Hello,

We supply toys to several large retail chains. For next season they want a small indoor quadcopter that a child steers by tilting a hand. The wrist controller is ours already and works at 2.4 GHz; we need the aircraft. We expect to sell 200,000 a year. It is a cheap product, and the chains reopen the price every spring, so cost matters more than anything except safety. Please keep to bought parts of common formats.

It has to lie in our packing tray, 190 x 190 x 45 mm, and weigh no more than 85 g ready to fly. It should hover for 6 minutes on a single-cell 3.7 V battery. The battery comes out for charging on our USB lead, which takes a two-pole BT2.0 plug.

Beginners will fly it in living rooms. It must hold its height by itself and turn away from walls and hands on all four sides. When it does fly sideways into furniture, the guards must take the knock, not the propellers. A blocked propeller must stop.

It will be treated roughly. Allow for a hard landing of 10 N on any one foot, a thumb pressing the power button with 30 N, and a fingernail prising at the battery cover with 30 N. It should also survive a fall of 1 m onto a hard floor.

EN 71-1 and EN IEC 62115 apply. The battery must not be reachable without a tool, and nothing small may come loose when a parent changes it.

For the shelf we want a bright body with dark edges on the guards, which still look right after a season of scuffs, and lights that can be seen from below.

Our contract factory is a general toy maker with plastics, rubber, sheet metal, die casting, wire forming, turned parts and electronics assembly, and the usual component markets nearby.

Regards

---

**What has to be lifted, and for how long**

My sum over the pieces is 75 g, an estimate until samples are weighed. I size the drive on 75 g, or 18.8 g a rotor. A 10 N landing on one foot is 14 times the aircraft's weight, so landings set the frame's strength and flight does not.

Six minutes must come from a cell light enough to carry. A 3.7 V, 0.55 Ah pouch weighs 13.5 g. Using 80 % of it gives 0.55 x 0.8 x 3.7 = 1.6 Wh, so hovering may take up to 16 W.

**Four propellers in a square tray**

Hover power falls as the propellers grow, so I let the guards fill the square. Four rings of 84.8 mm with 0.4 mm between them make 170 mm, and each holds a 68 mm propeller with 2.2 mm of air round it. Going to the tray's full 190 mm would allow about 78 mm propellers, but leaves no room for packing.

Clip-on guards would need joints of their own and could come off in a crash. Here the rings are part of the body: the lower frame has the inner wall, the upper shell the roof and outer skirt. Outside the body they make a channel 8.5 mm high, open downward, with side walls of 0.7 to 1.1 mm.

**Why the rotors are geared**

One propeller takes about 1.59 mN m at 11,150 rpm. A brushed coreless motor of 7 x 16 mm gives 0.50 mN m per ampere. Driving directly, it would need 3.2 A to hover, against 1.5 A that it can carry lastingly. At equal lift the torque falls only in step with the diameter, so to stay at 1.5 A the propellers would have to shrink to 68 x (1.5 x 0.50) / 1.59 = 32 mm. The ideal hover power would then double, against the 10 % I allow for gear loss. Brushless motors could drive directly, but need a three-phase driver each, which a cheap toy cannot carry.

So I use one spur stage, 10 teeth on 31, module 0.3, with the motor 6.15 mm inboard of the rotor. Hover then takes 1.59 / (0.50 x 3.1 x 0.9) = 1.1 A, or 1.3 A with the motor's own friction. Lasting torque at the propeller is 1.9 mN m and peak torque 4 mN m. Full throttle at 14,000 rpm needs 1.59 x (14/11.15)² = 2.5 mN m, above the lasting torque, so it is for seconds only. It lifts about 1.5 times the weight.

At peak torque the teeth carry 4 / 4.65 = 0.86 N, about 6 MPa at their roots over the 1.6 mm of full face, which acetal bears easily. Both gears are moulded. Their teeth are pointed at the ends that meet, so the wheel can be laid into mesh without force.

The wheel's post carries the propeller on a flat, with one screw. A headed steel shaft runs in two oiled bronze bushes, and its head takes the lift against the lower one.

**Getting a landing into the body**

Each motor hangs in a tube under its pod, closed by a screwed cap that is also the landing foot. The cap bears on the tube's rim and leaves 0.15 mm under the motor, so a landing goes into the frame and not through the motor.

Three hollow spokes, 6 mm wide, hold each pod. Their side walls deepen where they are bent most: on the outer two towards the pod, on the inner one towards the belly. There they reach 4.7 mm below the ring's foot, then run into the belly on a 4 mm radius against cracking. For 10 N on a foot I estimate 16 MPa in tension at the roots and 26 MPa in compression at the corners behind them, still to be tested.

**Shells for 200,000 a year**

Both shells are injection moulded in ABS, which is tough, cheap and coloured right through. Walls of 0.8 mm save mass but are hard to fill: a 90 mm flow path is about 113 wall thicknesses. I therefore plan five gates for the lower frame and eight for the upper shell. The upper shell's ports are notches open downward, so its tool needs no slides. Twelve screws from below close the pair.

The dark edges are separate black ABS rings, cemented into grooves. Paint or printing would cost less but scuffs through. Each ring's outer edge stands up in a lip, 0.8 mm thick and 2.6 mm high. A flat ring would leave the blades 1.6 mm above it, within reach of a table's edge, and they also bend up in flight. At full throttle each blade lifts 0.095 N about 24 mm out, and its spin holds it down with 150 N mm a radian, so its tip rises at most 34 x 0.095 x 24 / 150 = 0.5 mm. The lip tops both by 0.5 mm, and the four cost 2 g.

**Seeing walls without blinding itself**

Ultrasonic sensors would cost more and take more room than infrared lamps and receivers. A lamp looks out at the end of each web and a receiver through each tip of the belly; one more pair looks down and works with a barometer to hold height. The danger is light leaking inside the body. Each lamp therefore sits in a black silicone boot that runs through the shell, and each receiver in a black hood with one eye.

**A battery that comes out for every charge**

The cell lies in the belly, below the flight board and near the middle of the aircraft. Its BT2.0 plug mates with a socket on a pigtail, so both halves come out into the fingers.

The hatch has six hooks and one M2 screw. With the screw undone it slides 1.3 mm and drops. The screw has a thin waist and stays in a cup on the hatch, and it turns in a brass insert because it is used so often. A fingernail's 30 N between two edge hooks puts about 16 N on the nearer one. With 1.5 mm from the toe's far contact to the middle of the post, that bends the 3.2 x 1.5 mm post to about 24 MPa with the direct pull, below ABS's yield of about 40 MPa. Right at a hook, though, the nail can put all 30 N on that one: 24 x 30 / 16 = 45 MPa, which is too much, so all six hooks, which are alike and stand near the hatch's edges, need thicker posts.

**Wires and stopping**

Motor leads climb the tube and run inside the inner spoke, through a slot 4.1 mm wide, to plugs on the board. A light strip closes most of the channel from below and shines down. No wire crosses a rotor opening outside a spoke.

The board reads each motor's current and limits it to 3 A, the rating of its plug. A motor that stays there for 0.2 s counts as blocked, and all four stop. The top button stops them too when held for a second.

**Order of assembly and service**

Insert, bushes and motors with their pinions go into the lower frame first, then wheels, shafts and caps. Lamp looms and the board follow, and the upper shell closes over them. Propellers go on from above, so a broken one is changed with one screw, plus those of the grille that each still needs; the cell and its hatch come last. A dot under the clockwise blades and under their pods tells the two hands apart.

**Check against the brief**

- Tray: met, 170 x 170 x 38 mm over rings, feet and button. The new feet may add 7 mm at most.
- Mass, 85 g: met on the 75 g estimate, to be weighed. The grilles, new feet and spoke roots may add 10 g at most, and only 5 g if this cell is to last six minutes.
- Six minutes: met by calculation only without the grilles and the other added mass. Four motors at 1.33 A and 2.54 V take 13.5 W, about 14.5 W with the electronics, and 1.6 Wh / 14.5 W is 6.6 minutes. At 85 g the motors would take 13.5 x (85 / 75)^1.5 = 16 W, and 1.6 Wh / 17 W is 5.6 minutes, a miss. This cell is enough up to 75 x (15 / 13.5)^(2/3) = 80 g, less what the grilles cost in lift; beyond that, it and its bay must grow. To be worked out again with them, and flown.
- USB lead: met, BT2.0 plug on the cell.
- Wrist controller: the board carries a 2.4 GHz radio with a wire antenna; the link is to be tested.
- Height hold, avoidance and blocked-rotor stop: provided for, to be tested with the firmware.
- Sideways knocks: the rings meet upright faces first, 8.4 mm outside the blade tips, and their black lips keep a straight edge above the blades; the strength of both is to be tested. When the aircraft tilts, a corner or a thin rod can still dip into a rotor from above, which the grilles must stop.
- 10 N on a foot and 30 N on the button: to be tested.
- 30 N on the hatch: missed by calculation with the nail right at a hook, 45 MPa against 40 MPa. Only the hook's post is calculated; it must be thickened, the toe and the belly's floor worked out too, and the whole tested.
- Fall of 1 m: missed by calculation, and the weakest point. The corners behind the spoke roots yield first, at 10 x 40 / 26 = 15 N a foot, so even in a flat fall at 85 g the feet must give at least 0.83 J / 60 N = 14 mm, more than such short spokes can bend, or soft ends can squash in the 7 mm that the tray leaves. The feet need soft ends and the spokes much stronger roots, and corners behind them, as well, sized by drop tests, at some cost in mass and height.
- Safety: missed as long as fingers can reach the rotors. The hatch needs a tool and keeps its screw, but shuts the battery in safely only once its hooks withstand the fingernail; the rest of the standards is for the test house.
- Colours and lights: met; a season of scuffs is to be tested.
- Common bought parts: met in format; the motor's fast winding and the waisted hatch screw must be ordered specially.
- Cost: not costed; parts, tools and assembly must be priced, grilles and new feet included, before release.

Some trade-offs remain. The rotors are open above and, between the spokes, below, so fingers can reach them. Each rotor therefore needs a grille above, screwed on so that the propeller can still be changed, and another between the spokes below, both too close for a child's finger; they cost lift and mass, so the hover time and the motors' lasting current must be worked out again. The model that follows still lacks these grilles, the new feet and spoke roots and the thicker hook posts, and must not be released until it has them all. Lift fades as the cell empties. The gears add noise and parts, and every charge needs a screwdriver.

design.py (build123d, millimetres) builds the pieces and their assembly, and ends with product, the parts list, where each made piece names the folder of its shop programs. Its other words: bodies: what moves as one, the first standing still; joins: how the copies of a body hold; joints: a tree, each at 0 in the pose drawn; holds_by: the pair that keeps a setting, or hand, or load; stops: copies that meet at the end of a range; couples: gears, screws, belts and cables; cables: drawn only; order: each copy with the way it comes from, and how far; show: about six seconds of the product at work; yearly: how many are made in a year; spec: the ratings, loads, sizes and flows of such a product; drives: what moves each axis; balances: it walks, flies, swims or balances. Part 1 of 2:

FILE: design.py
"""Firefly Drone: a hand-steered toy quadcopter with four ring guards and geared rotors. The nose points to +y."""

from functools import cache
from math import acos, atan, cos, degrees, pi, radians, sin, sqrt, tan

from build123d import *


# ---- Mouldings in general
WALL = 0.8  # of the two shells
RING_WALL = 0.7  # of the rings, which lie near the gates
COVER_T = 1.0  # of button and caps
DRAFT = 1.0  # degrees, on walls
RIB_DRAFT = 0.6  # degrees, on ribs, bosses and bores
RING_DRAFT = 0.8  # degrees, on both faces of the rings' inner walls
SHUT_DRAFT = 5.0  # degrees, where steel shuts on steel
PLAY = 0.15  # between loose mouldings
GRIP, LIGHT_GRIP = 0.08, 0.04  # on the diameter: crush ribs; the closed motor tube and the plugs
STRETCH = 0.2  # of the rubber boots and hoods over their parts, 6 to 7 %; the shells squeeze the boots by as much
LEAD_IN = 0.3

# ---- Ring guards
SPAN = 170
RING_R = 42.4
BORE_R = 36.2
ARM = SPAN / 2 - RING_R  # x and y of a rotor axis
DIAGONAL = ARM * sqrt(2)
RING_FOOT, RING_SEAM, RING_TOP = 21.5, 27.6, 30
RING_ROUND_IN, RING_ROUND_OUT = 1.9, 1.3
GUARD_R, GUARD_W, GUARD_T, GUARD_SINK = 39.6, 2.4, 0.8, 0.4
GUARD_LIP_T, GUARD_LIP_H = 0.8, 2.6  # the lip stands above the blades, even when full throttle bends them up
GUARD_FLOOR = RING_TOP - GUARD_SINK
RING_ROOF = GUARD_FLOOR - RING_WALL
GUARD_PEG_D, GUARD_PEG_L, GUARD_PEGS = 1.2, 1.1, 3
KEY_D = 2.1

# ---- Deck, canopy and button
DECK = 29
DECK_UNDER = DECK - WALL
WEB_END = 57
PORT_D, PORT_Z = 4.5, 25.3
PORT_SILL = 23.9  # a port is a notch in the upper shell, which a sill of the lower frame closes
CANOPY_TOP, CANOPY_R, CANOPY_TIP_R, CANOPY_LEAN, CANOPY_ROUND = 37.3, 44.8, 1.5, 21, 1.0
CANOPY_UNDER = CANOPY_TOP - WALL
TOE_AT, TOE_R, TOE_H = 29, 2.5, 1.5
TOE_CORE_D = 1.6
BUTTON_Y, BUTTON_D, BUTTON_TOP, BUTTON_CROWN = -9, 10, 38, 0.6
BUTTON_FLANGE_D, BUTTON_STEM_D, BUTTON_TRAVEL = 12, 2.2, 0.25
BUTTON_FLOAT = 0.4  # over the flange, so that the canopy never holds the switch down
BUTTON_Z = CANOPY_UNDER - BUTTON_FLOAT

# ---- Spokes and pods; angles count from the outer diagonal
SPOKES = (60, 180, 300)
SPOKE_W, SPOKE_TOP, SPOKE_ROUND = 6, 24.4, 2.5
KEEL_ROUND = 4  # where the inner spoke's walls run into the belly, their edge is rounded against cracks
INNER_KEEL = [(9.4, 1.3), (24, 1.8), (36.9, 5.4, KEEL_ROUND), (37.4, 8.5)]  # a spoke's walls deepen where it is bent most: radius and depth
OUTER_KEEL = [(6, 1.2), (8, 1.2), (22, 0)]
SLOT_W, SLOT_FLOOR, SLOT_TOP = 4.1, 20, 23.7  # the way of the wires, the motor's plug and the light strip through the ring wall
POD_R, POD_NOSE_R, POD_FOOT, POD_TOP = 7.3, 4.8, 19.5, 25
POD_ROOM_R, POD_ROOM_NOSE_R = 6.2, 3.2
POD_FLOOR = POD_FOOT + WALL
TUBE_D, CAP_H, CAP_ROUND = 9, 11, 2.2
CAP_SLIT, CAP_ROOM_D = 1.4, 6.2
CAP_PLAY, EAR_AT, EAR_ANGLE, EAR_T = 0.15, 6.1, 50, 1.2  # the cap's screw traps the motor
CRUSH_RIBS, CRUSH_W, CRUSH_RAMP, CRUSH_ROOM = 6, 0.22, 1, 0.06  # ribs that centre a motor, a bush or a pinion
BEARING_FOOT, BEARING_D, BEARING_BORE = 12.5, 4.9, 1.9
BEARING_MIDDLE = (BEARING_FOOT + POD_FLOOR) / 2

# ---- Gearing
MODULE, PINION_TEETH, WHEEL_TEETH = 0.3, 10, 31
SHIFT, BACKLASH, DEDENDUM, PRESSURE_ANGLE = 0.35, 0.09, 1.4, 20
POINT_L, POINT_LAND, POINT_DROP = 0.4, 0.12, 0.15  # the teeth are pointed at the end that slides into mesh
CENTRES = MODULE * (PINION_TEETH + WHEEL_TEETH) / 2
RATIO = WHEEL_TEETH / PINION_TEETH
PINION_Z, PINION_H, PINION_HOLE = 20.6, 3.7, 4.4
MOTOR_D, MOTOR_L, MOTOR_SHAFT_D, MOTOR_SHAFT_L = 7, 16, 1, 4.2  # coreless 0716
MOTOR_Z = POD_FOOT - MOTOR_L
BUSH_BORE, BUSH_D, BUSH_L, BUSH_PROUD = 1.5, 3, 2, 0.2
END_PLAY = 0.3
LOWER_BUSH_Z, UPPER_BUSH_Z = BEARING_FOOT - BUSH_PROUD, POD_FLOOR + BUSH_PROUD - BUSH_L
WHEEL_Z = UPPER_BUSH_Z + BUSH_L + END_PLAY / 2
WHEEL_BOSS, WHEEL_FACE, WHEEL_HUB_D = 0.4, 2, 3.6
POST_D, POST_FLAT, POST_TOP, POST_KEY_L = 3, 1.2, 30.7, 4.4
POST_GATE = 0.85  # the wheel is gated beside the flat, so that the weld line lies in the post's full wall
SHAFT_D, SHAFT_HEAD_D, SHAFT_HEAD_H, SHAFT_GRIP = 1.46, 2.6, 0.7, 4.5
STUB_D, STUB_GRIP = 1.2, 0.02  # the shaft's end: 1.28 over its knurl, so that it passes the bushes; it stretches the hub by 1.7 %
SHAFT_Z = LOWER_BUSH_Z - END_PLAY / 2
SHAFT_L = WHEEL_Z + SHAFT_GRIP - SHAFT_Z

# ---- Propellers; heights count from the hub's underside
PROP_D, BLADES = 68, 3
HUB_D, HUB_Z, HUB_H, HUB_WAIST = 5.1, 26.6, 6.4, 3.9
HUB_SEAT, HUB_RECESS_D = 5.2, 2.6
LEADING_Y, LEADING_Z, TIP_ROUND = 2.0, 5.0, 1.3
BLADE_ROWS = [  # x along the blade, trailing edge y and z, camber, thickness
    (1.0, -0.8, 3.9, 0.1, 1.2),
    (8.6, -7.8, 1.1, 0.55, 0.85),
    (35.0, -3.4, 3.9, 0.25, 0.7),
]
DOT_AT, DOT_D, DOT_H = 5.5, 1, 0.4  # a dot under the clockwise blades and under their pods tells the hands apart
# name, angle of the corner, angle of the first blade, +1 anticlockwise from above
ROTORS = [("front right", 45, 111, 1), ("front left", 135, 73, -1), ("rear left", 225, 83, 1), ("rear right", 315, 48, -1)]

# ---- Screws
SCREW_D, SCREW_L, SCREW_PILOT, SCREW_HOLE, SCREW_RECESS = 1.4, 5, 1.1, 1.7, 3.1
PROP_SCREW_D, PROP_SCREW_PILOT, PROP_SCREW_HOLE = 1.2, 0.95, 1.4
BOSS_D, PILOT_DEPTH = 3.1, 4.6
LUG_AT, LUG_SEAT, LUG_TOP, LUG_END = 39.3, 22.8, 23.8, 41.2
WEB_SCREW_AT = 37.5

# ---- Belly, cell and hatch
BELLY_Z, BELLY_END, BELLY_TOP_END, BELLY_R = 11, 28, 33, 37.6
BELLY_FLOOR = BELLY_Z + WALL
BELLY_SLOPE = (BELLY_TOP_END - BELLY_END) / (RING_FOOT - BELLY_Z)
VENT_AT, VENT_W, VENT_L = 26, 1.2, 6
CELL_W, CELL_L, CELL_H = 25, 37, 8  # pouch 802535; its protection board and leads are at the +y end
BAY_W, BAY_L, BAY_ROOF = CELL_W + 1, CELL_L + 1, RING_FOOT - WALL
BACKING_Y, BACKING_L = 13.8, 7  # the ribs behind the inner spokes stand beside the wire slots
ANNEX_END, ANNEX_L = 19.9, 28  # room for the mated battery plug and the slack of its leads
NICHE_X, NICHE_W, NICHE_END = 3.4, 3.2, 22.4  # here the cell's leads turn up and over it
PAD_W, PAD_L, PAD_T, PAD_ROUND = 16, 20, 2.5, 1  # squeezed by a third
HATCH_X0, HATCH_X1, HATCH_L, HATCH_R, HATCH_T = -17.3, 25.5, 50.5, 37.9, 1.1
HOOK_W, HOOK_TOE, HOOK_POST, HOOK_ROOT, HOOK_GAP = 3.2, 1.3, 1.5, 0.3, 0.2
EDGE_HOOKS = [(HATCH_X0, y) for y in (-10.4, 0.2, 10.4)]
INNER_HOOKS = [(-2.7, 21.9), (-2.7, -21.9), (22.4, 6)]
PIP_D, PIP_H = 0.35, 0.55  # two pips click into the cores of the board's posts
HATCH_SCREW = (22.9, -6.8)
CAPTIVE_D, CAPTIVE_L, CAPTIVE_THREAD, CAPTIVE_WAIST = 2, 6, 2.4, 1.45  # M2 captive screw
KEEPER_D, KEEPER_ROOM_D, KEEPER_HOLE, KEEPER_FLOOR = 4.2, 2.4, 1.65, 1  # the cup on the hatch that keeps the undone screw
KEEPER_H = CAPTIVE_L - CAPTIVE_THREAD
INSERT_D, INSERT_L, INSERT_HOLE_L, INSERT_BOSS_D = 3, 3, 4, 5.7  # M2 heat-set insert

# ---- Flight board and what stands on it
BOARD_Z, BOARD_T = 23.3, 0.8
BOARD_TOP = BOARD_Z + BOARD_T
BOARD_END, BOARD_TIP, BOARD_ARM, BOARD_WAIST, BOARD_SHOULDER = 27, 5, 9.8, 16.2, 22.6
BOARD_SCREWS, BOARD_PEGS = [(7, 21), (-7, -21)], [(-7, 21), (7, -21)]
BOARD_PEG_D = 1.4
BOARD_PROPS, BOARD_PROP_D = [(-12.7, -8.6), (19.6, -7.6)], 1.7  # over the bay's walls, they take the push of button and plugs
LEAD_W, LEAD_HOLE, LEAD_PITCH, LEAD_PROUD = 0.5, 0.9, 2.54, 0.6  # square leads, 0.71 across their corners
LED_D, LED_L, LED_FLANGE_D, LED_FLANGE_H = 3, 5.2, 3.3, 1  # T-1 package with the narrow flange, as TSAL4400
BOOT_BACK, BOOT_SHADE, BOOT_PROUD, BOOT_RIM_D = 1, 2.5, 0.2, 5.3  # an emitter's boot: behind the lamp, before it, and outside the shell
BOOT_L = LED_L + BOOT_SHADE
EMITTER_AT, EMITTER_LEADS = WEB_END + BOOT_PROUD - BOOT_L, 3
RECEIVER_W, RECEIVER_H, RECEIVER_T, RECEIVER_LENS = 5, 6.95, 2.8, 2  # Minicast package
RECEIVER_AT, RECEIVER_Z, WINDOW_W, WINDOW_H = 25.6, 17.3, 4, 4.2
HOOD_T, HOOD_TOP, HOOD_EYE = 0.65, 3, 3  # a receiver's hood: its wall, its rim over the lens, and its opening
HEIGHT_EMITTER, HEIGHT_EMITTER_Z, COLLAR_BORE, COLLAR_TOP = (-19.8, -4.9), BELLY_Z - BOOT_PROUD + BOOT_L, 4.8, 13.4
HEIGHT_RECEIVER, HEIGHT_RECEIVER_Z, HEIGHT_LEADS_Y = (-19.8, 5.2), 15.9, 0.6
SWITCH_W, SWITCH_BODY_H, SWITCH_H, PLUNGER_D = 4.5, 3, 7, 2.5
SOCKET_PITCH, SOCKET_L, SOCKET_H, SOCKET_FLOOR = 1.2, 4.5, 1.4, 0.3  # 1.2 mm wire-to-board series
MOTOR_SOCKET, LAMP_SOCKET = (6.5, 14), (14.2, 6.5)  # in the front right quarter
PIGTAIL, PIGTAIL_HOLE = (17.6, -1), 1.2  # where the battery socket's leads are soldered
POWER_W, POWER_T, POWER_L, POWER_PITCH = 6, 3.6, 7, 2  # BT2.0 battery socket
POWER_PLUG_L, POWER_PLUG_IN = 5, 3  # its plug's grip and nose
POWER_PAIR = (16.3, -3.5)  # where the two meet, stowed in the annex
BAROMETER, FOAM_W, FOAM_T = (4.3, -5.4), 5, 1.5  # under the board
ANTENNA, ANTENNA_D, ANTENNA_RISE, ANTENNA_RUN, ANTENNA_BEND = (0, 18.5), 0.5, 11.5, 20, 1.5  # a quarter wave
ANTENNA_HOLE = 0.7
STRIP_W, STRIP_L, STRIP_AT, STRIP_SEAT = 3.6, 19, 24, 22.1
LEDGE_L, LEDGE_W, LEDGE_Y, LEDGE_PITCH = 4, 1, 1.25, 9
STRIP_PAD_X, STRIP_PAD_Y = 2 - STRIP_L / 2, 0.75
WIRE_D, MOTOR_WIRE_D, POWER_WIRE_D = 0.55, 0.6, 1.1  # 30, 28 and 22 AWG, thin walled

UP = (Align.CENTER, Align.CENTER, Align.MIN)


def lean(height, angle=DRAFT):
    return height * tan(radians(angle))


def profile(points, plane=Plane.XZ):
    """A closed outline through (u, v) or (u, v, corner radius)."""
    with BuildSketch(plane) as sketch:
        with BuildLine():
            Polyline(*[p[:2] for p in points], close=True)
        make_face()
        for u, v, radius in (p for p in points if len(p) == 3):
            fillet(sketch.vertices().sort_by_distance((u, v, 0))[0], radius)
    return sketch.sketch


def pin(d, root, tip, mode=Mode.ADD, draft=RIB_DRAFT):
    """A drafted boss, or the hole that a drafted pin leaves, at the current places; d is its size at the tip."""
    with Locations(Location((0, 0, root), (0 if tip > root else 180, 0, 0))):
        Cone(d / 2 + lean(abs(tip - root), draft), d / 2, abs(tip - root), align=UP, mode=mode)


def bore(d, z0, z1, mode=Mode.SUBTRACT):
    """A plain cylinder from z0 up to z1 at the current places."""
    with Locations((0, 0, z0)):
        Cylinder(d / 2, z1 - z0, align=UP, mode=mode)


def block(width, length, root, tip, mode=Mode.ADD, draft=RIB_DRAFT):
    """A drafted rib or pocket at the current places; width and length are its sizes at the tip. Two drafts hold for x and y."""
    high = abs(tip - root)
    dx, dy = (lean(high, angle) for angle in (draft if isinstance(draft, tuple) else (draft, draft)))
    with Locations(Location((0, 0, root), (90 if tip > root else -90, 0, 0))):
        Wedge(width + 2 * dx, high, length + 2 * dy, dx, dy, width + dx, length + dy, align=(Align.CENTER, Align.MIN, Align.CENTER), mode=mode)


def mouth(d, z, way):
    """The lead-in of a bore that opens at z; way is +1 if it opens upward."""
    pin(d - LEAD_IN, z, z - way * 1.5 * LEAD_IN, Mode.SUBTRACT, draft=45)


def pilot(opening, floor):
    """The cored hole for a tapping screw, at the current places."""
    pin(SCREW_PILOT - 0.06, opening, floor, Mode.SUBTRACT, draft=0.7)


def ribbed_seat(d, ribs, z0, z1):
    """A short bore, less the crush ribs that grip a pin of diameter d; they yield before the hub does."""
    with BuildPart() as part:
        with BuildSketch(Plane.XY.offset(z0)):
            Circle((d + CRUSH_ROOM) / 2)
            with PolarLocations(d / 2, ribs, start_angle=180 / ribs):
                Rectangle(0.3, CRUSH_W, mode=Mode.SUBTRACT)
            Circle((d - GRIP) / 2)
        extrude(amount=z1 - z0)
    return part.part


def corners():
    """The four rotor axes, each with its x pointing outward."""
    return PolarLocations(DIAGONAL, 4, start_angle=45)


def sides(radius=0):
    """The four webs, each with its x pointing outward."""
    return PolarLocations(radius, 4)


def star(half, radius, z):
    """What the four rings leave of a square."""
    with BuildSketch(Plane.XY.offset(z)) as sketch:
        Rectangle(2 * half, 2 * half)
        with corners():
            Circle(radius, mode=Mode.SUBTRACT)
    return sketch.sketch


def diamond(radius, tip, z):
    """The canopy's outline: four hollow arcs about the rotor axes, and four round tips."""
    at = ARM - sqrt((radius + tip) ** 2 - ARM**2)
    touch = Vector(at, 0) + (Vector(ARM, ARM) - Vector(at, 0)).normalized() * tip
    waist = ARM - radius / sqrt(2)
    quarter = [(touch.X, -touch.Y), (at + tip, 0), (touch.X, touch.Y), (waist, waist), (touch.Y, touch.X)]
    with BuildSketch(Plane.XY.offset(z)) as sketch:
        with BuildLine():
            for k in range(4):
                points = [Vector(p).rotate(Axis.Z, 90 * k) for p in quarter]
                ThreePointArc(*points[:3])
                ThreePointArc(*points[2:])
        make_face()
    return sketch.sketch


def pear(radius, nose, z):
    """A pod's outline, round the wheel and the pinion."""
    turn = acos((radius - nose) / CENTRES)
    a, b = (-radius * cos(turn), radius * sin(turn)), (-CENTRES - nose * cos(turn), nose * sin(turn))
    with BuildSketch(Plane.XY.offset(z)) as sketch:
        with BuildLine():
            ThreePointArc((a[0], -a[1]), (radius, 0), a)
            Line(a, b)
            ThreePointArc(b, (-CENTRES - nose, 0), (b[0], -b[1]))
            Line((b[0], -b[1]), (a[0], -a[1]))
        make_face()
    return sketch.sketch


def arch(width, top, radius, x):
    """A spoke's section at x."""
    half, side = width / 2, lean(top - RING_FOOT)
    return profile([(-half, RING_FOOT), (half, RING_FOOT), (half - side, top, radius), (side - half, top, radius)], Plane.YZ.offset(x))


def teeth(count, shift, z, pointed=False):
    """An involute gear's outline, with a tooth on +x; pointed gives what is left of it at the teeth's pointed end."""
    pitch, angle = MODULE * count / 2, radians(PRESSURE_ANGLE)
    base, root = pitch * cos(angle), pitch - MODULE * (DEDENDUM - shift) - pointed * POINT_DROP / 3
    tip = pitch + MODULE * (1 + shift - 0.1 * (shift > 0)) - pointed * POINT_DROP
    involute = lambda r: tan(acos(base / r)) - acos(base / r)
    flank = lambda r: (MODULE * (pi / 2 + 2 * shift * tan(angle)) - BACKLASH / 2) / (2 * pitch) + involute(pitch) - involute(max(r, base))
    half = lambda r: POINT_LAND / (2 * r) if pointed else flank(r)
    polar = lambda r, a: (r * cos(a), r * sin(a))
    radii = [root, *(base + (tip - base) * k / 4 for k in range(5))]
    with BuildSketch(Plane.XY.offset(z)) as sketch:
        with BuildLine():
            for k in range(count):
                mid, step = 2 * pi * k / count, 2 * pi / count
                rise, fall = [polar(r, mid - half(r)) for r in radii], [polar(r, mid + half(r)) for r in radii[::-1]]
                Spline(*rise)
                ThreePointArc(rise[-1], polar(tip, mid), fall[0])
                Spline(*fall)
                ThreePointArc(fall[-1], polar(root, mid + step / 2), polar(root, mid + step - half(root)))
        make_face()
    return sketch.sketch


def gear(count, shift, square, pointed):
    """A toothed blank, from the height of its square end to that of its pointed one."""
    full = pointed + (POINT_L if square > pointed else -POINT_L)
    with BuildPart() as part:
        loft([teeth(count, shift, square), teeth(count, shift, full), teeth(count, shift, pointed, True)], ruled=True)
    return part.part


# ================================================================ Airframe


def canopy(inset):
    """The canopy's body; with an inset, the room inside it."""
    top, side = CANOPY_TOP - inset, inset / cos(radians(CANOPY_LEAN))
    foot = DECK_UNDER - inset if inset else RING_ROOF
    grow = lean(CANOPY_TOP - foot, CANOPY_LEAN) - side
    with BuildPart() as part:
        extrude(diamond(CANOPY_R - grow, CANOPY_TIP_R + grow, foot), top - foot, dir=(0, 0, 1), taper=CANOPY_LEAN)
        fillet(part.edges().group_by(Axis.Z)[-1], CANOPY_ROUND - inset * 2 / 3)
    return part.part


@cache
def ring_top():
    """One ring of the upper shell: a channel, open downward, with the groove for the guard ring."""
    lip, skirt = BORE_R + lean(RING_SEAM - RING_FOOT, RING_DRAFT), RING_R - RING_WALL
    groove = GUARD_W / 2 + 0.12
    with BuildPart() as part:
        revolve(profile([
            (lip, RING_SEAM), (lip + lean(RING_TOP - RING_SEAM), RING_TOP, RING_ROUND_IN),
            (GUARD_R - groove, RING_TOP), (GUARD_R - groove + 0.02, GUARD_FLOOR), (GUARD_R + groove - 0.02, GUARD_FLOOR), (GUARD_R + groove, RING_TOP),
            (RING_R - lean(RING_TOP - RING_FOOT), RING_TOP, RING_ROUND_OUT), (RING_R, RING_FOOT), (skirt, RING_FOOT),
            (skirt - lean(RING_ROOF - RING_FOOT), RING_ROOF), (lip + WALL + 0.3, RING_ROOF), (lip + WALL, RING_SEAM)]), Axis.Z)
        # screw bosses over the outer spokes, tied to skirt and lip
        for angle in SPOKES[::2]:
            with PolarLocations(LUG_AT, 1, start_angle=angle):
                pin(BOSS_D, RING_ROOF + 0.3, LUG_TOP)
                with Locations((BOSS_D / 2 + 0.3, 0)):
                    block(1.4, 1.2, RING_ROOF + 0.3, LUG_TOP)
                with Locations((-BOSS_D / 2 - 0.2, 0)):
                    block(1.4, 1.2, RING_ROOF + 0.3, RING_SEAM + PLAY)
                pilot(LUG_TOP, LUG_TOP + PILOT_DEPTH)
        # the tongue that closes the wire slot and locates the shells
        with Locations((-lip - WALL / 2, 0)):
            block(WALL - 0.08, SLOT_W - 2 * PLAY, RING_SEAM, SLOT_TOP, draft=0.5)
        # the key that clocks the guard ring
        with Locations((-GUARD_R, 0)):
            pin(KEY_D, GUARD_FLOOR, GUARD_FLOOR + GUARD_T, draft=3)
            fillet(part.edges().group_by(Axis.Z)[-1], 0.3)
            block(GUARD_W + 0.4, KEY_D - 0.6, GUARD_FLOOR, RING_TOP - 0.1, draft=DRAFT)
        with PolarLocations(GUARD_R, GUARD_PEGS):
            bore(GUARD_PEG_D + PLAY, RING_ROOF, GUARD_FLOOR)
    return part.part


def port_notch():
    """The notch for an emitter's boot, open downward, through the end of the +x web."""
    top = PORT_Z + PORT_D / 2
    with BuildPart() as part:
        extrude(arch(PORT_D + 2 * lean(PORT_Z - RING_FOOT), top, PORT_D / 2 - 0.1, WEB_END - 2 * WALL), 4 * WALL, dir=(1, 0, 0))
    return part.part


@cache
def make_upper_shell():
    inner_end = WEB_END - WALL
    with BuildPart() as part:
        # deck and webs between the rings
        block(2 * WEB_END, 2 * WEB_END, RING_FOOT, DECK, draft=DRAFT)
        with corners():
            bore(2 * RING_R - WALL, RING_FOOT, DECK)
            add(ring_top())
        # canopy, with a toe under each tip
        add(canopy(0))
        ball = (TOE_R**2 + TOE_H**2) / (2 * TOE_H)
        with sides(TOE_AT):
            with Locations((0, 0, DECK + TOE_H - ball)):
                Sphere(ball, arc_size1=10, align=None, rotation=(0, 0, 180))
        # hollow under deck and canopy
        with BuildPart(mode=Mode.SUBTRACT):
            block(2 * inner_end, 2 * inner_end, RING_FOOT, DECK_UNDER, draft=DRAFT)
            with corners():
                bore(2 * GUARD_R + 2, RING_FOOT, DECK)
        add(canopy(WALL), mode=Mode.SUBTRACT)
        with sides(TOE_AT):
            pin(TOE_CORE_D, DECK_UNDER, DECK + TOE_H - WALL - 0.1, Mode.SUBTRACT, draft=30)
        with Locations((0, BUTTON_Y)):
            pin(BUTTON_D + 2 * PLAY, CANOPY_UNDER, CANOPY_TOP, Mode.SUBTRACT, draft=DRAFT)
        # screw bosses in the webs, and ribs that hold the emitters' boots down
        with sides(WEB_SCREW_AT):
            pin(BOSS_D, RING_ROOF + 0.05, LUG_TOP)
            pilot(LUG_TOP, LUG_TOP + PILOT_DEPTH)
        with sides(EMITTER_AT + 2):
            block(WALL, 2.4, DECK_UNDER + 0.2, PORT_Z + (PORT_D - STRETCH) / 2)
        # infrared ports
        with sides():
            add(port_notch(), mode=Mode.SUBTRACT)
    return part.part


def motor_seat(opening, shoulder, draft, ribs, tight):
    """A drafted bore for the motor's can, less the ribs that grip it; their crests have no draft, and start with a ramp."""
    way, grip, wide = (1 if shoulder > opening else -1), (MOTOR_D - tight) / 2, MOTOR_D / 2 + 1
    with BuildPart(mode=Mode.PRIVATE) as rib:
        extrude(profile([(wide, opening), (grip + 0.25, opening), (grip, opening + way * CRUSH_RAMP), (grip, shoulder), (wide, shoulder)]), CRUSH_W, both=True)
        block(3 * wide, CRUSH_W, shoulder, opening, Mode.INTERSECT)
    with BuildPart() as part:
        pin(MOTOR_D + CRUSH_ROOM, opening, shoulder, draft=draft)
        with PolarLocations(0, ribs, start_angle=180 / ribs):
            add(rib.part, mode=Mode.SUBTRACT)
    return part.part


def keel(depths):
    """A spoke's two walls, carried on below the rings' foot."""
    first, last, deepest = depths[0][0], depths[-1][0], max(depth for _, depth, *_ in depths)
    corners_below = [(radius, RING_FOOT - depth, *rounded) for radius, depth, *rounded in depths if depth]
    with BuildPart() as part:
        with Locations(((first + last) / 2, 0)):
            with GridLocations(0, SPOKE_W - WALL, 1, 2):
                block(last - first, WALL - 2 * lean(deepest, RIB_DRAFT), RING_FOOT, RING_FOOT - deepest)
        extrude(profile([(first, RING_FOOT), *corners_below, (last, RING_FOOT)]), SPOKE_W, both=True, mode=Mode.INTERSECT)
    return part.part


@cache
def duct():
    """One corner of the lower frame: ring wall, three hollow spokes, and the pod with its motor tube."""
    side = lean(RING_SEAM - RING_FOOT, RING_DRAFT)
    reach = BORE_R + 0.4
    with BuildPart() as part:
        with BuildPart(mode=Mode.PRIVATE) as spoke:
            extrude(arch(SPOKE_W, SPOKE_TOP, SPOKE_ROUND, POD_ROOM_R - 1), reach - POD_ROOM_R + 1, dir=(1, 0, 0))
            extrude(arch(SPOKE_W - 2 * WALL, SPOKE_TOP - WALL, SPOKE_ROUND - WALL, 0), reach, dir=(1, 0, 0), mode=Mode.SUBTRACT)
        for angle in SPOKES:
            add(spoke.part, rotation=(0, 0, angle))
            add(keel(INNER_KEEL if angle == 180 else OUTER_KEEL), rotation=(0, 0, angle))
        # the inner spoke's ledges for the light strip
        with Locations((-STRIP_AT, 0)):
            with GridLocations(LEDGE_PITCH, 2 * LEDGE_Y + LEDGE_W, 2, 2):
                block(LEDGE_L, LEDGE_W, SPOKE_TOP - WALL - 0.1, STRIP_SEAT, draft=DRAFT)
        revolve(profile([(BORE_R, RING_FOOT), (BORE_R + RING_WALL + 2 * side, RING_FOOT), (BORE_R + RING_WALL + side, RING_SEAM), (BORE_R + side, RING_SEAM)]), Axis.Z)
        # pod
        extrude(pear(POD_R, POD_NOSE_R, RING_FOOT), POD_TOP - RING_FOOT, dir=(0, 0, 1), taper=DRAFT)
        extrude(pear(POD_R, POD_NOSE_R, RING_FOOT), RING_FOOT - POD_FOOT, dir=(0, 0, -1), taper=DRAFT)
        pin(BEARING_D, POD_FOOT, BEARING_FOOT, draft=DRAFT)
        with Locations((-CENTRES, 0)):
            pin(TUBE_D, POD_FOOT, CAP_H, draft=DRAFT)
            # the boss for the cap's screw, tied to the tube
            with PolarLocations(EAR_AT, 1, start_angle=EAR_ANGLE):
                pin(BOSS_D, POD_FOOT, CAP_H, draft=DRAFT)
                with Locations((-BOSS_D / 2, 0)):
                    block(1.4, 1.8, POD_FOOT, CAP_H, draft=DRAFT)
                pilot(CAP_H, CAP_H + PILOT_DEPTH)
        extrude(pear(POD_ROOM_R, POD_ROOM_NOSE_R, POD_TOP), POD_TOP - POD_FLOOR, dir=(0, 0, -1), taper=DRAFT, mode=Mode.SUBTRACT)
        # seats of the motor and the bushes
        with Locations((-CENTRES, 0)):
            add(motor_seat(CAP_H, POD_FOOT, 0.8, 8, LIGHT_GRIP), mode=Mode.SUBTRACT)
            bore(PINION_HOLE, POD_FOOT, POD_FLOOR)
            with PolarLocations(EAR_AT, 1, start_angle=EAR_ANGLE):
                pin(SCREW_PILOT, POD_FLOOR, CAP_H + PILOT_DEPTH + 1, Mode.SUBTRACT, draft=DRAFT)  # cores the boss
        pin(BEARING_BORE, BEARING_FOOT, BEARING_MIDDLE, Mode.SUBTRACT, draft=2)
        pin(BEARING_BORE, POD_FLOOR, BEARING_MIDDLE, Mode.SUBTRACT, draft=2)
        add(ribbed_seat(BUSH_D, CRUSH_RIBS, BEARING_FOOT, LOWER_BUSH_Z + BUSH_L), mode=Mode.SUBTRACT)
        add(ribbed_seat(BUSH_D, CRUSH_RIBS, UPPER_BUSH_Z, POD_FLOOR), mode=Mode.SUBTRACT)
        mouth(BUSH_D - 0.2, BEARING_FOOT, -1)
        mouth(BUSH_D - 0.2, POD_FLOOR, 1)
        # screw lugs behind the outer spokes, their heads sunk
        for angle in SPOKES[::2]:
            with PolarLocations(0, 1, start_angle=angle):
                add(lug())
                with Locations((LUG_AT + 0.5, 0)):
                    block(SCREW_RECESS + 1, SCREW_RECESS, RING_FOOT, LUG_SEAT, Mode.SUBTRACT)
                with Locations((LUG_AT, 0)):
                    bore(SCREW_HOLE, LUG_SEAT, LUG_TOP)
    return part.part


def wire_slot():
    with BuildPart() as part:
        with Locations((-BORE_R - 0.9, 0)):
            block(1.7, SLOT_W, RING_SEAM, SLOT_FLOOR, draft=(SHUT_DRAFT, RIB_DRAFT))
    return part.part


def lug():
    with BuildPart() as part:
        with Locations(((BORE_R + 0.5 + LUG_END) / 2, 0)):
            block(LUG_END - BORE_R - 0.8, SCREW_RECESS + 2 * WALL, RING_FOOT, LUG_TOP, draft=(3.5, DRAFT))
    return part.part


def belly(inset):
    """The belly's body, flush with the ring bores; with an inset, the room inside it."""
    foot, top = BELLY_Z + inset, RING_FOOT + inset
    end = BELLY_END + inset * (BELLY_SLOPE - sqrt(1 + BELLY_SLOPE**2))
    low, high = BELLY_R + 0.9 * inset, BORE_R + 1.3 * inset
    with BuildPart() as part:
        block(2 * end, 2 * end, top, foot, draft=degrees(atan(BELLY_SLOPE)))
        with corners():
            pin(2 * high, foot, top, Mode.SUBTRACT, draft=degrees(atan((low - high) / (top - foot))))
    return part.part


def bay_box(wall, annex):
    """The cell's room, with the annex for its plug and the niche for its leads, grown by a wall."""
    with BuildPart() as part:
        block(BAY_W + 2 * wall - 0.3, BAY_L + 2 * wall - 0.3, BELLY_Z, BAY_ROOF + wall, draft=DRAFT)
        with Locations(((ANNEX_END + wall) / 2, 0)):
            block(ANNEX_END + wall - 0.3, annex, BELLY_Z, BAY_ROOF + wall, draft=DRAFT)
        with Locations((NICHE_X, (NICHE_END + wall) / 2)):
            block(NICHE_W + 2 * wall, NICHE_END + wall, BELLY_Z, BAY_ROOF + wall, draft=DRAFT)
    return part.part


def bay():
    with BuildPart() as part:
        add(bay_box(0, ANNEX_L))
        with corners():
            pin(2 * (BELLY_R + WALL), BAY_ROOF, BELLY_Z, Mode.SUBTRACT)
    return part.part


@cache
def make_lower_frame():
    web_floor = RING_FOOT + WALL
    with BuildPart() as part:
        extrude(star(WEB_END - WALL - PLAY, BORE_R + WALL / 2, RING_FOOT), WALL, dir=(0, 0, 1))
        add(belly(0))
        with corners():
            add(duct())
        # the belly is open upward, round the box of the cell bay
        with BuildPart(mode=Mode.SUBTRACT):
            add(belly(WALL))
            add(bay_box(WALL, BAY_L), mode=Mode.SUBTRACT)
            # ribs that back the inner spokes on the side without the annex
            with Locations(*[(-(BAY_W + BACKING_L) / 2, y) for y in (BACKING_Y, -BACKING_Y)]):
                block(BACKING_L, WALL, BELLY_Z, RING_FOOT, Mode.SUBTRACT, draft=DRAFT)
        add(bay(), mode=Mode.SUBTRACT)
        # the opening that lets the battery socket and its leads through
        with Locations((POWER_PAIR[0], PIGTAIL[1] + 1.5)):
            block(POWER_W + 0.5, POWER_L, RING_FOOT, BAY_ROOF, Mode.SUBTRACT)
        # the boss for the hatch screw's insert, and the hooks' slots
        with Locations(HATCH_SCREW):
            pin(INSERT_BOSS_D, BELLY_FLOOR, BELLY_Z + INSERT_HOLE_L + WALL)
            pin(INSERT_D - 2 * lean(INSERT_HOLE_L, RIB_DRAFT), BELLY_Z, BELLY_Z + INSERT_HOLE_L, Mode.SUBTRACT)
        slot = HOOK_TOE + HOOK_POST + HOOK_ROOT
        with Locations(*[(x + slot / 2, y) for x, y in EDGE_HOOKS + INNER_HOOKS]):
            block(slot + 2 * PLAY, HOOK_W + 2 * PLAY, BELLY_Z, BELLY_FLOOR, Mode.SUBTRACT)
        # posts for the flight board, cored from below
        with Locations(*BOARD_SCREWS, *BOARD_PEGS):
            pin(BOSS_D, BELLY_FLOOR, BOARD_Z)
            pin(SCREW_D, BELLY_Z, BOARD_Z - PILOT_DEPTH - 2, Mode.SUBTRACT)
        with Locations(*BOARD_PROPS):
            pin(BOARD_PROP_D, RING_FOOT, BOARD_Z)
        with Locations(*BOARD_SCREWS):
            pilot(BOARD_Z, BOARD_Z - PILOT_DEPTH - 0.4)
        with Locations(*BOARD_PEGS):
            pin(BOARD_PEG_D - 0.1, BOARD_Z, BOARD_TOP + 0.6, draft=2)
        # windows of the four side receivers and of the height sensor, whose emitter stands in a collar
        with sides():
            with Locations((BELLY_TOP_END - 3, 0, RECEIVER_Z)):
                Box(5, WINDOW_W, WINDOW_H, mode=Mode.SUBTRACT)
        with Locations(HEIGHT_EMITTER):
            pin(COLLAR_BORE + 2 * WALL, BELLY_FLOOR, COLLAR_TOP)
            pin(COLLAR_BORE, BELLY_Z, COLLAR_TOP, Mode.SUBTRACT)
        with Locations(HEIGHT_RECEIVER):
            pin(WINDOW_W, BELLY_Z, BELLY_FLOOR, Mode.SUBTRACT)
        # vents, through which the barometer breathes
        with sides(VENT_AT):
            block(VENT_W, VENT_L, BELLY_Z, BELLY_FLOOR, Mode.SUBTRACT, draft=DRAFT)
        # sunk screw seats in the webs
        with sides(WEB_SCREW_AT):
            pin(SCREW_RECESS + 2 * WALL, web_floor, LUG_TOP)
            pin(SCREW_RECESS, RING_FOOT, LUG_SEAT, Mode.SUBTRACT)
            bore(SCREW_HOLE, LUG_SEAT, LUG_TOP)
        # the cradles of the emitters' boots: the port's sill, a saddle before the boot's rim and a stop behind it
        with sides(WEB_END - WALL + 0.1):
            block(WALL + 0.5, PORT_D - 2 * PLAY, RING_FOOT, PORT_SILL)
        with sides(EMITTER_AT + WALL / 2 + 0.1):
            block(WALL, BOOT_RIM_D, web_floor, PORT_Z - 0.6)
        with sides():
            with Locations(Location((0, 0, PORT_Z), (0, 90, 0))):
                bore(PORT_D - STRETCH, EMITTER_AT, WEB_END + 1)
        with sides(EMITTER_AT - BOOT_BACK - WALL / 2 - 0.1):
            block(WALL, LED_D, web_floor, PORT_Z - 0.6)
        # the dots under the clockwise pods
        with Locations(*[in_corner(k, DOT_AT) for k, (*_, way) in enumerate(ROTORS) if way < 0]):
            pin(DOT_D, POD_FOOT, POD_FOOT - DOT_H, draft=5)
        # wire slots from the inner spokes into the body
        with corners():
            add(wire_slot(), mode=Mode.SUBTRACT)
    return part.part


@cache
def make_guard_ring():
    inner, outer = GUARD_R - GUARD_W / 2, GUARD_R + GUARD_W / 2
    top, notch = GUARD_T + GUARD_LIP_H, GUARD_T + PLAY
    with BuildPart() as part:
        revolve(profile([
            (inner, 0), (outer, 0), (outer - lean(top), top, 0.2), (outer - GUARD_LIP_T + lean(GUARD_LIP_H), top, 0.2),
            (outer - GUARD_LIP_T, GUARD_T, 0.3), (inner + lean(GUARD_T), GUARD_T, 0.3)]), Axis.Z)
        # the notch for the key, which the lip bridges
        with Locations((-GUARD_R, 0)):
            Box(2 * GUARD_W, KEY_D - 0.6 + 2 * PLAY, notch, align=UP, mode=Mode.SUBTRACT)
            bore(KEY_D + 2 * PLAY, 0, notch)
        with PolarLocations(GUARD_R, GUARD_PEGS):
            pin(GUARD_PEG_D - 0.1, 0, -GUARD_PEG_L, draft=2.5)
    return part.part


@cache
def make_power_button():
    """It stands on the switch; its origin is the upper face of the flange, which keeps it under the canopy."""
    top, r = BUTTON_TOP - BUTTON_Z, BUTTON_D / 2
    edge, stem = top - BUTTON_CROWN, BOARD_TOP + SWITCH_H - BUTTON_Z
    with BuildPart() as part:
        with BuildSketch(Plane.XZ):
            with BuildLine():
                Polyline(
                    (0, top), (0, stem), (BUTTON_STEM_D / 2, stem), (BUTTON_STEM_D / 2 + lean(top - stem, RIB_DRAFT), top - COVER_T - 0.05),  # stem
                    (r - COVER_T, edge - COVER_T + 0.15), (r - COVER_T + lean(2), -COVER_T), (BUTTON_FLANGE_D / 2, -COVER_T), (BUTTON_FLANGE_D / 2 - lean(COVER_T), 0), (r, 0), (r - lean(edge), edge))
                TangentArc((0, top), (r - lean(edge), edge), tangent=(1, 0))
            make_face()
        revolve(axis=Axis.Z)
    return part.part


def hook_window():
    """The window under a hook, up to the hook's toe."""
    with BuildPart() as part:
        with Locations((-HOOK_TOE / 2 - 0.05, 0)):
            block(HOOK_TOE - 0.04, HOOK_W + 0.1, -HATCH_T, WALL + HOOK_GAP + 0.3, draft=3)
    return part.part


def hook():
    """Its toe points to -x and lies on the belly's floor."""
    catch = WALL + HOOK_GAP
    top = catch + HATCH_T
    with BuildPart() as part:
        extrude(profile([
            (0, 0), (HOOK_POST + HOOK_ROOT, 0), (HOOK_POST, HOOK_ROOT), (HOOK_POST - lean(top), top),
            (-HOOK_TOE, top), (-HOOK_TOE, catch + 0.25), (0.5 - HOOK_TOE, catch), (0, catch, PLAY)]), HOOK_W / 2, both=True)
    return part.part


@cache
def make_battery_hatch():
    """Its origin lies in the face that bears on the belly. With its screw undone it slides toward +x, off its pips and hooks"""
    with BuildPart() as part:
        with BuildSketch() as plan:
            with Locations(((HATCH_X0 + HATCH_X1) / 2, 0)):
                Rectangle(HATCH_X1 - HATCH_X0, HATCH_L)
            with corners():
                Circle(HATCH_R, mode=Mode.SUBTRACT)
            fillet(plan.vertices(), 1.5)
        extrude(amount=-HATCH_T)
        chamfer(part.edges().group_by(Axis.Z)[0], LEAD_IN)
        # six hooks, which fit one way round only; the inner ones stand over the windows that let the mould form them
        with Locations(*INNER_HOOKS):
            add(hook_window(), mode=Mode.SUBTRACT)
        with Locations(*EDGE_HOOKS, *INNER_HOOKS):
            add(hook())
        # pips
        with Locations(*[(x, y) for x, y in BOARD_SCREWS + BOARD_PEGS if x > 0]):
            pin(PIP_D, 0, PIP_H, draft=45)
        # thumb ridges
        with GridLocations(2.5, 0, 3, 1):
            with Locations((-7, 0)):
                block(0.6, 14, -HATCH_T, -HATCH_T - 0.3, draft=30)
        # the keeper: the screw's waist runs in its hole, and the undone thread parks in its room
        with Locations(HATCH_SCREW):
            pin(KEEPER_D, -HATCH_T / 2, -KEEPER_H, draft=2)
            pin(KEEPER_ROOM_D, 0, KEEPER_FLOOR - KEEPER_H, Mode.SUBTRACT, draft=DRAFT)
            bore(KEEPER_HOLE, -KEEPER_H, 0)
    return part.part


def cap_slit():
    """The way out for the motor's leads"""
    with BuildPart() as part:
        with Locations((1 - TUBE_D / 2, 0)):
            block(3.4, CAP_SLIT, CAP_H, COVER_T, draft=3)
    return part.part


@cache
def make_motor_cap():
    """The landing foot. Screwed to the tube, it keeps the motor in; sprung by its slit, it keeps the can from turning."""
    r = TUBE_D / 2
    with BuildPart() as part:
        revolve(profile([
            (0, 0), (r - lean(CAP_H, 0.55), 0, CAP_ROUND), (r, CAP_H),
            (CAP_ROOM_D / 2 + lean(CAP_H - MOTOR_Z), CAP_H), (CAP_ROOM_D / 2 - lean(MOTOR_Z - COVER_T), COVER_T, 0.8), (0, COVER_T)]), Axis.Z)
        # the ear for its screw
        with PolarLocations(EAR_AT, 1, start_angle=EAR_ANGLE):
            pin(BOSS_D + 0.4, CAP_H, CAP_H - EAR_T, draft=DRAFT)
            with Locations((-1.1, 0)):
                block(2.2, BOSS_D + 0.2, CAP_H, CAP_H - EAR_T, draft=DRAFT)
            bore(SCREW_HOLE, CAP_H - EAR_T, CAP_H)
        add(motor_seat(CAP_H, MOTOR_Z - CAP_PLAY, 0.55, CRUSH_RIBS, GRIP), mode=Mode.SUBTRACT)
        add(cap_slit(), mode=Mode.SUBTRACT)
    return part.part


# ================================================================ Rotor drive


def camber(row, hand, past, lift):
    """Three points across a blade: leading edge, middle and trailing edge, carried on by past and raised by lift."""
    x, y, z, bow, _ = row
    a, b = Vector(x, hand * LEADING_Y, LEADING_Z), Vector(x, hand * y, z)
    reach = past / (LEADING_Y - y)
    return [a + (b - a) * t + Vector(0, 0, 4 * bow * t * (1 - t) + lift) for t in (-reach, 0.5, 1 + reach)]


def blade_section(row, hand):
    edge, middle = 0.25, row[4] / 2
    upper, lower = ([p + Vector(0, 0, way * t) for p, t in zip(camber(row, hand, 0, 0), (edge, middle, edge))] for way in (1, -1))
    return Face(Wire([Edge.make_three_point_arc(*upper), Edge.make_line(upper[2], lower[2]), Edge.make_three_point_arc(*lower[::-1]), Edge.make_line(lower[0], upper[0])]))


def propeller(hand):
    """hand is +1 for a propeller that lifts when it turns anticlockwise, seen from above."""
    r, socket = HUB_D / 2, POST_TOP - HUB_Z
    with BuildPart(mode=Mode.PRIVATE) as blade:
        loft([blade_section(row, hand) for row in BLADE_ROWS], ruled=True)
        # the rounded tip
        with BuildSketch() as plan:
            with BuildLine():
                edges = [(0, LEADING_Y + 0.05), (0, -PROP_D / 4), *[(x, y - 0.05) for x, y, *_ in BLADE_ROWS[1:]], (BLADE_ROWS[-1][0], LEADING_Y + 0.05)]
                Polyline(*[(x, hand * y) for x, y in edges], close=True)
            make_face()
            Circle(PROP_D / 2, mode=Mode.INTERSECT)
            fillet(plan.vertices().sort_by(Axis.X)[-2:], TIP_ROUND)
        extrude(amount=HUB_H, dir=(0, 0, 1), mode=Mode.INTERSECT)
        if hand < 0:
            root, kink = (camber(row, hand, 0, 0)[1] for row in BLADE_ROWS[:2])
            middle = root + (kink - root) * (DOT_AT - root.X) / (kink.X - root.X)
            with Locations((middle.X, middle.Y)):
                pin(DOT_D, middle.Z, middle.Z - BLADE_ROWS[0][4] / 2 - DOT_H, draft=5)
    with BuildPart() as part:
        revolve(profile([(0, 0), (r - lean(HUB_WAIST), 0), (r, HUB_WAIST), (r - lean(HUB_H - HUB_WAIST), HUB_H, 0.4), (0, HUB_H)]), Axis.Z)
        with PolarLocations(0, BLADES):
            add(blade.part)
        # the socket for the wheel's post, with its flat
        with BuildSketch():
            Circle(POST_D / 2 + 0.03)
            with Locations((POST_FLAT + 0.03, 0)):
                Rectangle(POST_D, POST_D, align=(Align.MIN, Align.CENTER), mode=Mode.SUBTRACT)
        extrude(amount=socket, mode=Mode.SUBTRACT)
        mouth(POST_D - 0.1, 0, -1)
        with Locations((POST_GATE, 0)):
            bore(0.7, socket, socket + 0.5)  # room for the gate's stub
        bore(PROP_SCREW_HOLE, socket, HUB_SEAT)
        pin(HUB_RECESS_D, HUB_H, HUB_SEAT, Mode.SUBTRACT)
    return part.part


@cache
def make_propeller_ccw():
    return propeller(1)


@cache
def make_propeller_cw():
    return propeller(-1)


@cache
def make_rotor_wheel():
    """The large gear, with the post that carries the propeller."""
    top, face = POST_TOP - WHEEL_Z, WHEEL_BOSS + WHEEL_FACE
    with BuildPart() as part:
        add(gear(WHEEL_TEETH, -SHIFT, face, WHEEL_BOSS))
        revolve(profile([(WHEEL_HUB_D / 2 + 0.1, face), (WHEEL_HUB_D / 2 + 0.25, face - 1), (3.1, face - 1), (3.3, face)]), Axis.Z, mode=Mode.SUBTRACT)
        bore(BUSH_D - 0.2, 0, WHEEL_BOSS, Mode.ADD)
        pin(WHEEL_HUB_D, face, top - POST_KEY_L, draft=DRAFT)
        bore(POST_D, top - POST_KEY_L, top, Mode.ADD)
        chamfer(part.edges().group_by(Axis.Z)[-1], 0.2)
        with Locations((POST_FLAT, 0, top - POST_KEY_L)):
            Box(1, POST_D, POST_KEY_L, align=(Align.MIN, Align.CENTER, Align.MIN), mode=Mode.SUBTRACT)
        bore(STUB_D - STUB_GRIP, 0, SHAFT_GRIP)
        mouth(STUB_D - 0.1, 0, -1)
        bore(PROP_SCREW_PILOT, SHAFT_GRIP, top)
    return part.part


@cache
def make_pinion():
    """Its bore is blind, and stops on the end of the motor's shaft."""
    with BuildPart() as part:
        add(gear(PINION_TEETH, SHIFT, 0, PINION_H))
        add(ribbed_seat(MOTOR_SHAFT_D, 4, 0, POD_FOOT + MOTOR_SHAFT_L - PINION_Z), mode=Mode.SUBTRACT)
        mouth(MOTOR_SHAFT_D - 0.2, 0, -1)
    return part.part


JOURNAL_L = SHAFT_L - SHAFT_GRIP
SHAFT_OUTLINE = [
    (0, -SHAFT_HEAD_H), (SHAFT_HEAD_D / 2 - 0.2, -SHAFT_HEAD_H), (SHAFT_HEAD_D / 2, 0.2 - SHAFT_HEAD_H), (SHAFT_HEAD_D / 2, 0), (SHAFT_D / 2, 0),
    (SHAFT_D / 2, JOURNAL_L), (STUB_D / 2, JOURNAL_L + 0.25), (STUB_D / 2, SHAFT_L - LEAD_IN), (STUB_D / 2 - 0.07, SHAFT_L), (0, SHAFT_L)]


@cache
def make_rotor_shaft():
    """A headed pin, stepped down and knurled where the wheel sits. Its head takes the lift"""
    with BuildPart() as part:
        revolve(profile(SHAFT_OUTLINE), Axis.Z)
    return part.part


def make_bush():
    with BuildPart() as part:
        bore(BUSH_D, 0, BUSH_L, Mode.ADD)
        chamfer(part.edges().filter_by(GeomType.CIRCLE), 0.15)
        bore(BUSH_BORE, 0, BUSH_L)
    return part.part


def make_motor():
    """Can, magnet and brush cap of a coreless motor; its tail is at z = 0."""
    with BuildPart() as part:
        bore(MOTOR_D, 0, MOTOR_L, Mode.ADD)
        fillet(part.edges().filter_by(GeomType.CIRCLE), 0.3)
        bore(2.6, MOTOR_L, MOTOR_L + 0.6, Mode.ADD)
        bore(MOTOR_SHAFT_D + 0.06, 2, MOTOR_L + 0.6)
    return part.part


def make_motor_rotor():
    with BuildPart() as part:
        bore(MOTOR_SHAFT_D, 2.1, MOTOR_L + MOTOR_SHAFT_L, Mode.ADD)
        chamfer(part.edges().group_by(Axis.Z)[-1], 0.1)
    return part.part


def pan_screw(shank, head, high):
    """A cross-recessed pan head on a shank, whose outline runs from the tip up; the head bears on z = 0."""
    with BuildPart() as part:
        revolve(profile([*shank, (head / 2, 0), (head / 2, 0.55 * high), (0.35 * head, high), (0, high)]), Axis.Z)
        with PolarLocations(0, 2, angular_range=180):
            block(0.25 * head, 0.11 * head, high, 0.45 * high, Mode.SUBTRACT, draft=6)
            with Locations((0, 0, 0.7 * high)):
                Box(0.55 * head, 0.13 * head, high, align=UP, mode=Mode.SUBTRACT)
    return part.part


def tapping_screw(d, head, high):
    return pan_screw([(0, -SCREW_L), (0.1 * d, -SCREW_L), (d / 2, 0.8 * d - SCREW_L), (d / 2, 0)], head, high)


def make_hatch_screw():
    """Threaded at its tip only; the waist above the thread is thinner than the hole that keeps it."""
    r, waist = CAPTIVE_D / 2, CAPTIVE_WAIST / 2
    return pan_screw([(0, -CAPTIVE_L), (r - 0.25, -CAPTIVE_L), (r, 0.25 - CAPTIVE_L), (r, -KEEPER_H), (waist, -KEEPER_H), (waist, 0)], 4, 1.6)


def make_hatch_insert():
    with BuildPart() as part:
        bore(INSERT_D, -INSERT_L, 0, Mode.ADD)
        bore(CAPTIVE_D, -INSERT_L, 0)
    return part.part


def make_body_screw():
    return tapping_screw(SCREW_D, 2.7, 1.16)


def make_propeller_screw():
    return tapping_screw(PROP_SCREW_D, 2.3, 1.0)


# ================================================================ Electrics


def turned(point, quarter):
    """A point or direction of the front right quarter, in another quarter."""
    x, y, *rest = point
    for _ in range(quarter):
        x, y = -y, x
    return (x, y, *rest)


BOARD_QUARTER = [
    (BOARD_END, BOARD_TIP), (BOARD_SHOULDER, BOARD_ARM), (BOARD_WAIST, BOARD_ARM),
    (BOARD_ARM, BOARD_WAIST), (BOARD_ARM, BOARD_SHOULDER), (BOARD_TIP, BOARD_END)]
BOARD_OUTLINE = [turned(p, k) for k in range(4) for p in BOARD_QUARTER]
LEAD_HOLES = [  # each part's holes from its pin 1 on; the receivers hang head down
    *[turned((RECEIVER_AT, n * LEAD_PITCH), k) for k in range(4) for n in (1, 0, -1)],
    *[(HEIGHT_RECEIVER[0] + n * LEAD_PITCH, HEIGHT_LEADS_Y) for n in (1, 0, -1)],
    *[(HEIGHT_EMITTER[0], HEIGHT_EMITTER[1] + n * LEAD_PITCH / 2) for n in (1, -1)]]
PIGTAIL_HOLES = [(PIGTAIL[0] + n * POWER_PITCH / 2, PIGTAIL[1]) for n in (1, -1)]  # plus, minus

@cache
def make_flight_board():
    with BuildPart() as part:
        with BuildSketch():
            Polygon(*BOARD_OUTLINE, align=None)
        extrude(amount=BOARD_T)
        with Locations(*BOARD_SCREWS, *BOARD_PEGS):
            bore(SCREW_HOLE, 0, BOARD_T)
        with Locations(*LEAD_HOLES):
            bore(LEAD_HOLE, 0, BOARD_T)
        with Locations(ANTENNA):
            bore(ANTENNA_HOLE, 0, BOARD_T)
        with Locations(*PIGTAIL_HOLES):
            bore(PIGTAIL_HOLE, 0, BOARD_T)
    return part.part


@cache
def make_light_strip():
    """Its lamps stand on the upper face, which looks down in the aircraft."""
    with BuildPart() as part:
        Box(STRIP_L, STRIP_W, BOARD_T, align=UP)
    return part.part


@cache
def make_antenna():
    with BuildPart() as part:
        with BuildLine(Plane.YZ):
            FilletPolyline((0, 0), (0, ANTENNA_RISE), (-ANTENNA_RUN, ANTENNA_RISE), radius=ANTENNA_BEND)
        with BuildSketch():
            Circle(ANTENNA_D / 2)
        sweep()
    return part.part


@cache
def make_cell_pad():
    with BuildPart() as part:
        with BuildSketch():
            RectangleRounded(PAD_W, PAD_L, PAD_ROUND)
        extrude(amount=PAD_T)
    return part.part


@cache
def make_barometer_foam():
    """It sticks to the roof of the cell bay. The barometer hangs under the board, and its port presses into the foam's bare, open face."""
    with BuildPart() as part:
        with BuildSketch():
            RectangleRounded(FOAM_W, FOAM_W, PAD_ROUND)
        extrude(amount=FOAM_T)
    return part.part


def make_cell():
    with BuildPart() as part:
        Box(CELL_W, CELL_L, CELL_H, align=UP)
        fillet(part.edges(), 0.9)
    return part.part


def square_lead(z0, z1, mode=Mode.ADD):
    with Locations((0, 0, z0)):
        Box(LEAD_W, LEAD_W, z1 - z0, align=UP, mode=mode)


def emitter(leads):
    """A 3 mm infrared lamp that shines along +z; its flange stands on z = 0."""
    with BuildPart() as part:
        bore(LED_D, 0, LED_L, Mode.ADD)
        fillet(part.edges().group_by(Axis.Z)[-1], LED_D / 2 - 0.1)
        bore(LED_FLANGE_D, 0, LED_FLANGE_H, Mode.ADD)
        with GridLocations(LEAD_PITCH, 0, 2, 1):
            square_lead(-leads, 0)
    return part.part


def make_side_emitter():
    return emitter(EMITTER_LEADS)


def make_height_emitter():
    return emitter(BOARD_TOP + LEAD_PROUD - HEIGHT_EMITTER_Z)


@cache
def make_emitter_boot():
    """Opaque rubber shuts the lamp in at its back and all round; the nose runs through the shell, so all light leaves outside it."""
    r, inside = PORT_D / 2, (LED_FLANGE_D - STRETCH) / 2
    with BuildPart() as part:
        revolve(profile([
            (0, -BOOT_BACK), (BOOT_RIM_D / 2, -BOOT_BACK), (BOOT_RIM_D / 2, 0), (r, 0), (r, BOOT_L - LEAD_IN), (r - LEAD_IN / 2, BOOT_L),
            (inside + LEAD_IN / 2, BOOT_L), (inside, BOOT_L - LEAD_IN), (inside, 0), (0, 0)]), Axis.Z)
        with GridLocations(LEAD_PITCH, 0, 2, 1):
            square_lead(-BOOT_BACK, 0, Mode.SUBTRACT)
    return part.part


def hood_body(wall):
    """What a receiver sweeps on its way into the hood, grown by a wall."""
    foot = -RECEIVER_H / 2 - max(wall, 0)
    with BuildPart() as part:
        with Locations((0, 0, foot)):
            Box(RECEIVER_T + 2 * wall, RECEIVER_W + 2 * wall, HOOD_TOP - foot, align=UP)
        with BuildPart():
            with Locations((RECEIVER_T / 2, 0)):
                bore(2 * (RECEIVER_LENS + wall), -RECEIVER_LENS - wall, HOOD_TOP, Mode.ADD)
            fillet(edges().group_by(Axis.Z)[0], RECEIVER_LENS + wall - 0.3)
    return part.part


@cache
def make_receiver_hood():
    """An opaque rubber pocket: the receiver sees only through the eye before its lens."""
    with BuildPart() as part:
        add(hood_body(HOOD_T - STRETCH / 2))
        add(hood_body(-STRETCH / 2), mode=Mode.SUBTRACT)
        with Locations(Location((0, 0, 0), (0, 90, 0))):
            bore(HOOD_EYE, RECEIVER_T / 2, RECEIVER_T + RECEIVER_LENS)
    return part.part


def receiver_body():
    """An infrared receiver that looks along +x."""
    with BuildPart() as part:
        Box(RECEIVER_T, RECEIVER_W, RECEIVER_H)
        with Locations((RECEIVER_T / 2, 0, 0)):
            Sphere(RECEIVER_LENS)
    return part.part


def make_side_receiver():
    with BuildPart() as part:
        add(receiver_body())
        with GridLocations(0, LEAD_PITCH, 1, 3):
            square_lead(HOOD_TOP + 0.1, BOARD_TOP + LEAD_PROUD - RECEIVER_Z)
    return part.part


def make_height_receiver():
    """The same receiver, its leads bent back so that it looks down."""
    out, back = HEIGHT_RECEIVER[1] - HEIGHT_LEADS_Y, BOARD_TOP + LEAD_PROUD - HEIGHT_RECEIVER_Z
    with BuildPart() as lead:
        with BuildLine(Plane.XZ):
            FilletPolyline((0, HOOD_TOP + 0.1), (0, out), (-back, out), radius=0.8)
        with BuildSketch(Plane.XY.offset(HOOD_TOP + 0.1)):
            Rectangle(LEAD_W, LEAD_W)
        sweep()
    with BuildPart() as part:
        add(receiver_body())
        with GridLocations(0, LEAD_PITCH, 1, 3):
            add(lead.part)
    return part.part


def make_power_switch():
    with BuildPart() as part:
        Box(SWITCH_W, SWITCH_W, SWITCH_BODY_H, align=UP)
        bore(PLUNGER_D + 0.1, 1 - BUTTON_TRAVEL, SWITCH_BODY_H)
    return part.part


def make_switch_plunger():
    with BuildPart() as part:
        bore(PLUNGER_D, 1, SWITCH_H, Mode.ADD)
    return part.part


def plug(poles, grip=LIGHT_GRIP):
    """A flat crimp plug that goes in from above; its wires leave toward +x, and a rib on one side keys it."""
    wide = SOCKET_PITCH * poles + 0.6 + grip
    with BuildPart() as part:
        with Locations((0.3, 0, SOCKET_FLOOR)):
            Box(SOCKET_L - 1.4, wide, SOCKET_H, align=UP)
            with Locations((-0.6, wide / 2)):
                Box(0.8, 0.5, SOCKET_H, align=UP)
    return part.part


def socket(poles):
    with BuildPart() as part:
        Box(SOCKET_L, SOCKET_PITCH * poles + 1.8, SOCKET_H, align=UP)
        add(plug(poles, 0), mode=Mode.SUBTRACT)
        with Locations((SOCKET_L / 2, 0, SOCKET_FLOOR)):
            Box(1, SOCKET_PITCH * poles - 0.2, SOCKET_H, align=UP, mode=Mode.SUBTRACT)
    return part.part


def make_motor_socket():
    return socket(2)


def make_motor_plug():
    return plug(2)


def make_lamp_socket():
    return socket(4)


def make_lamp_plug():
    return plug(4)
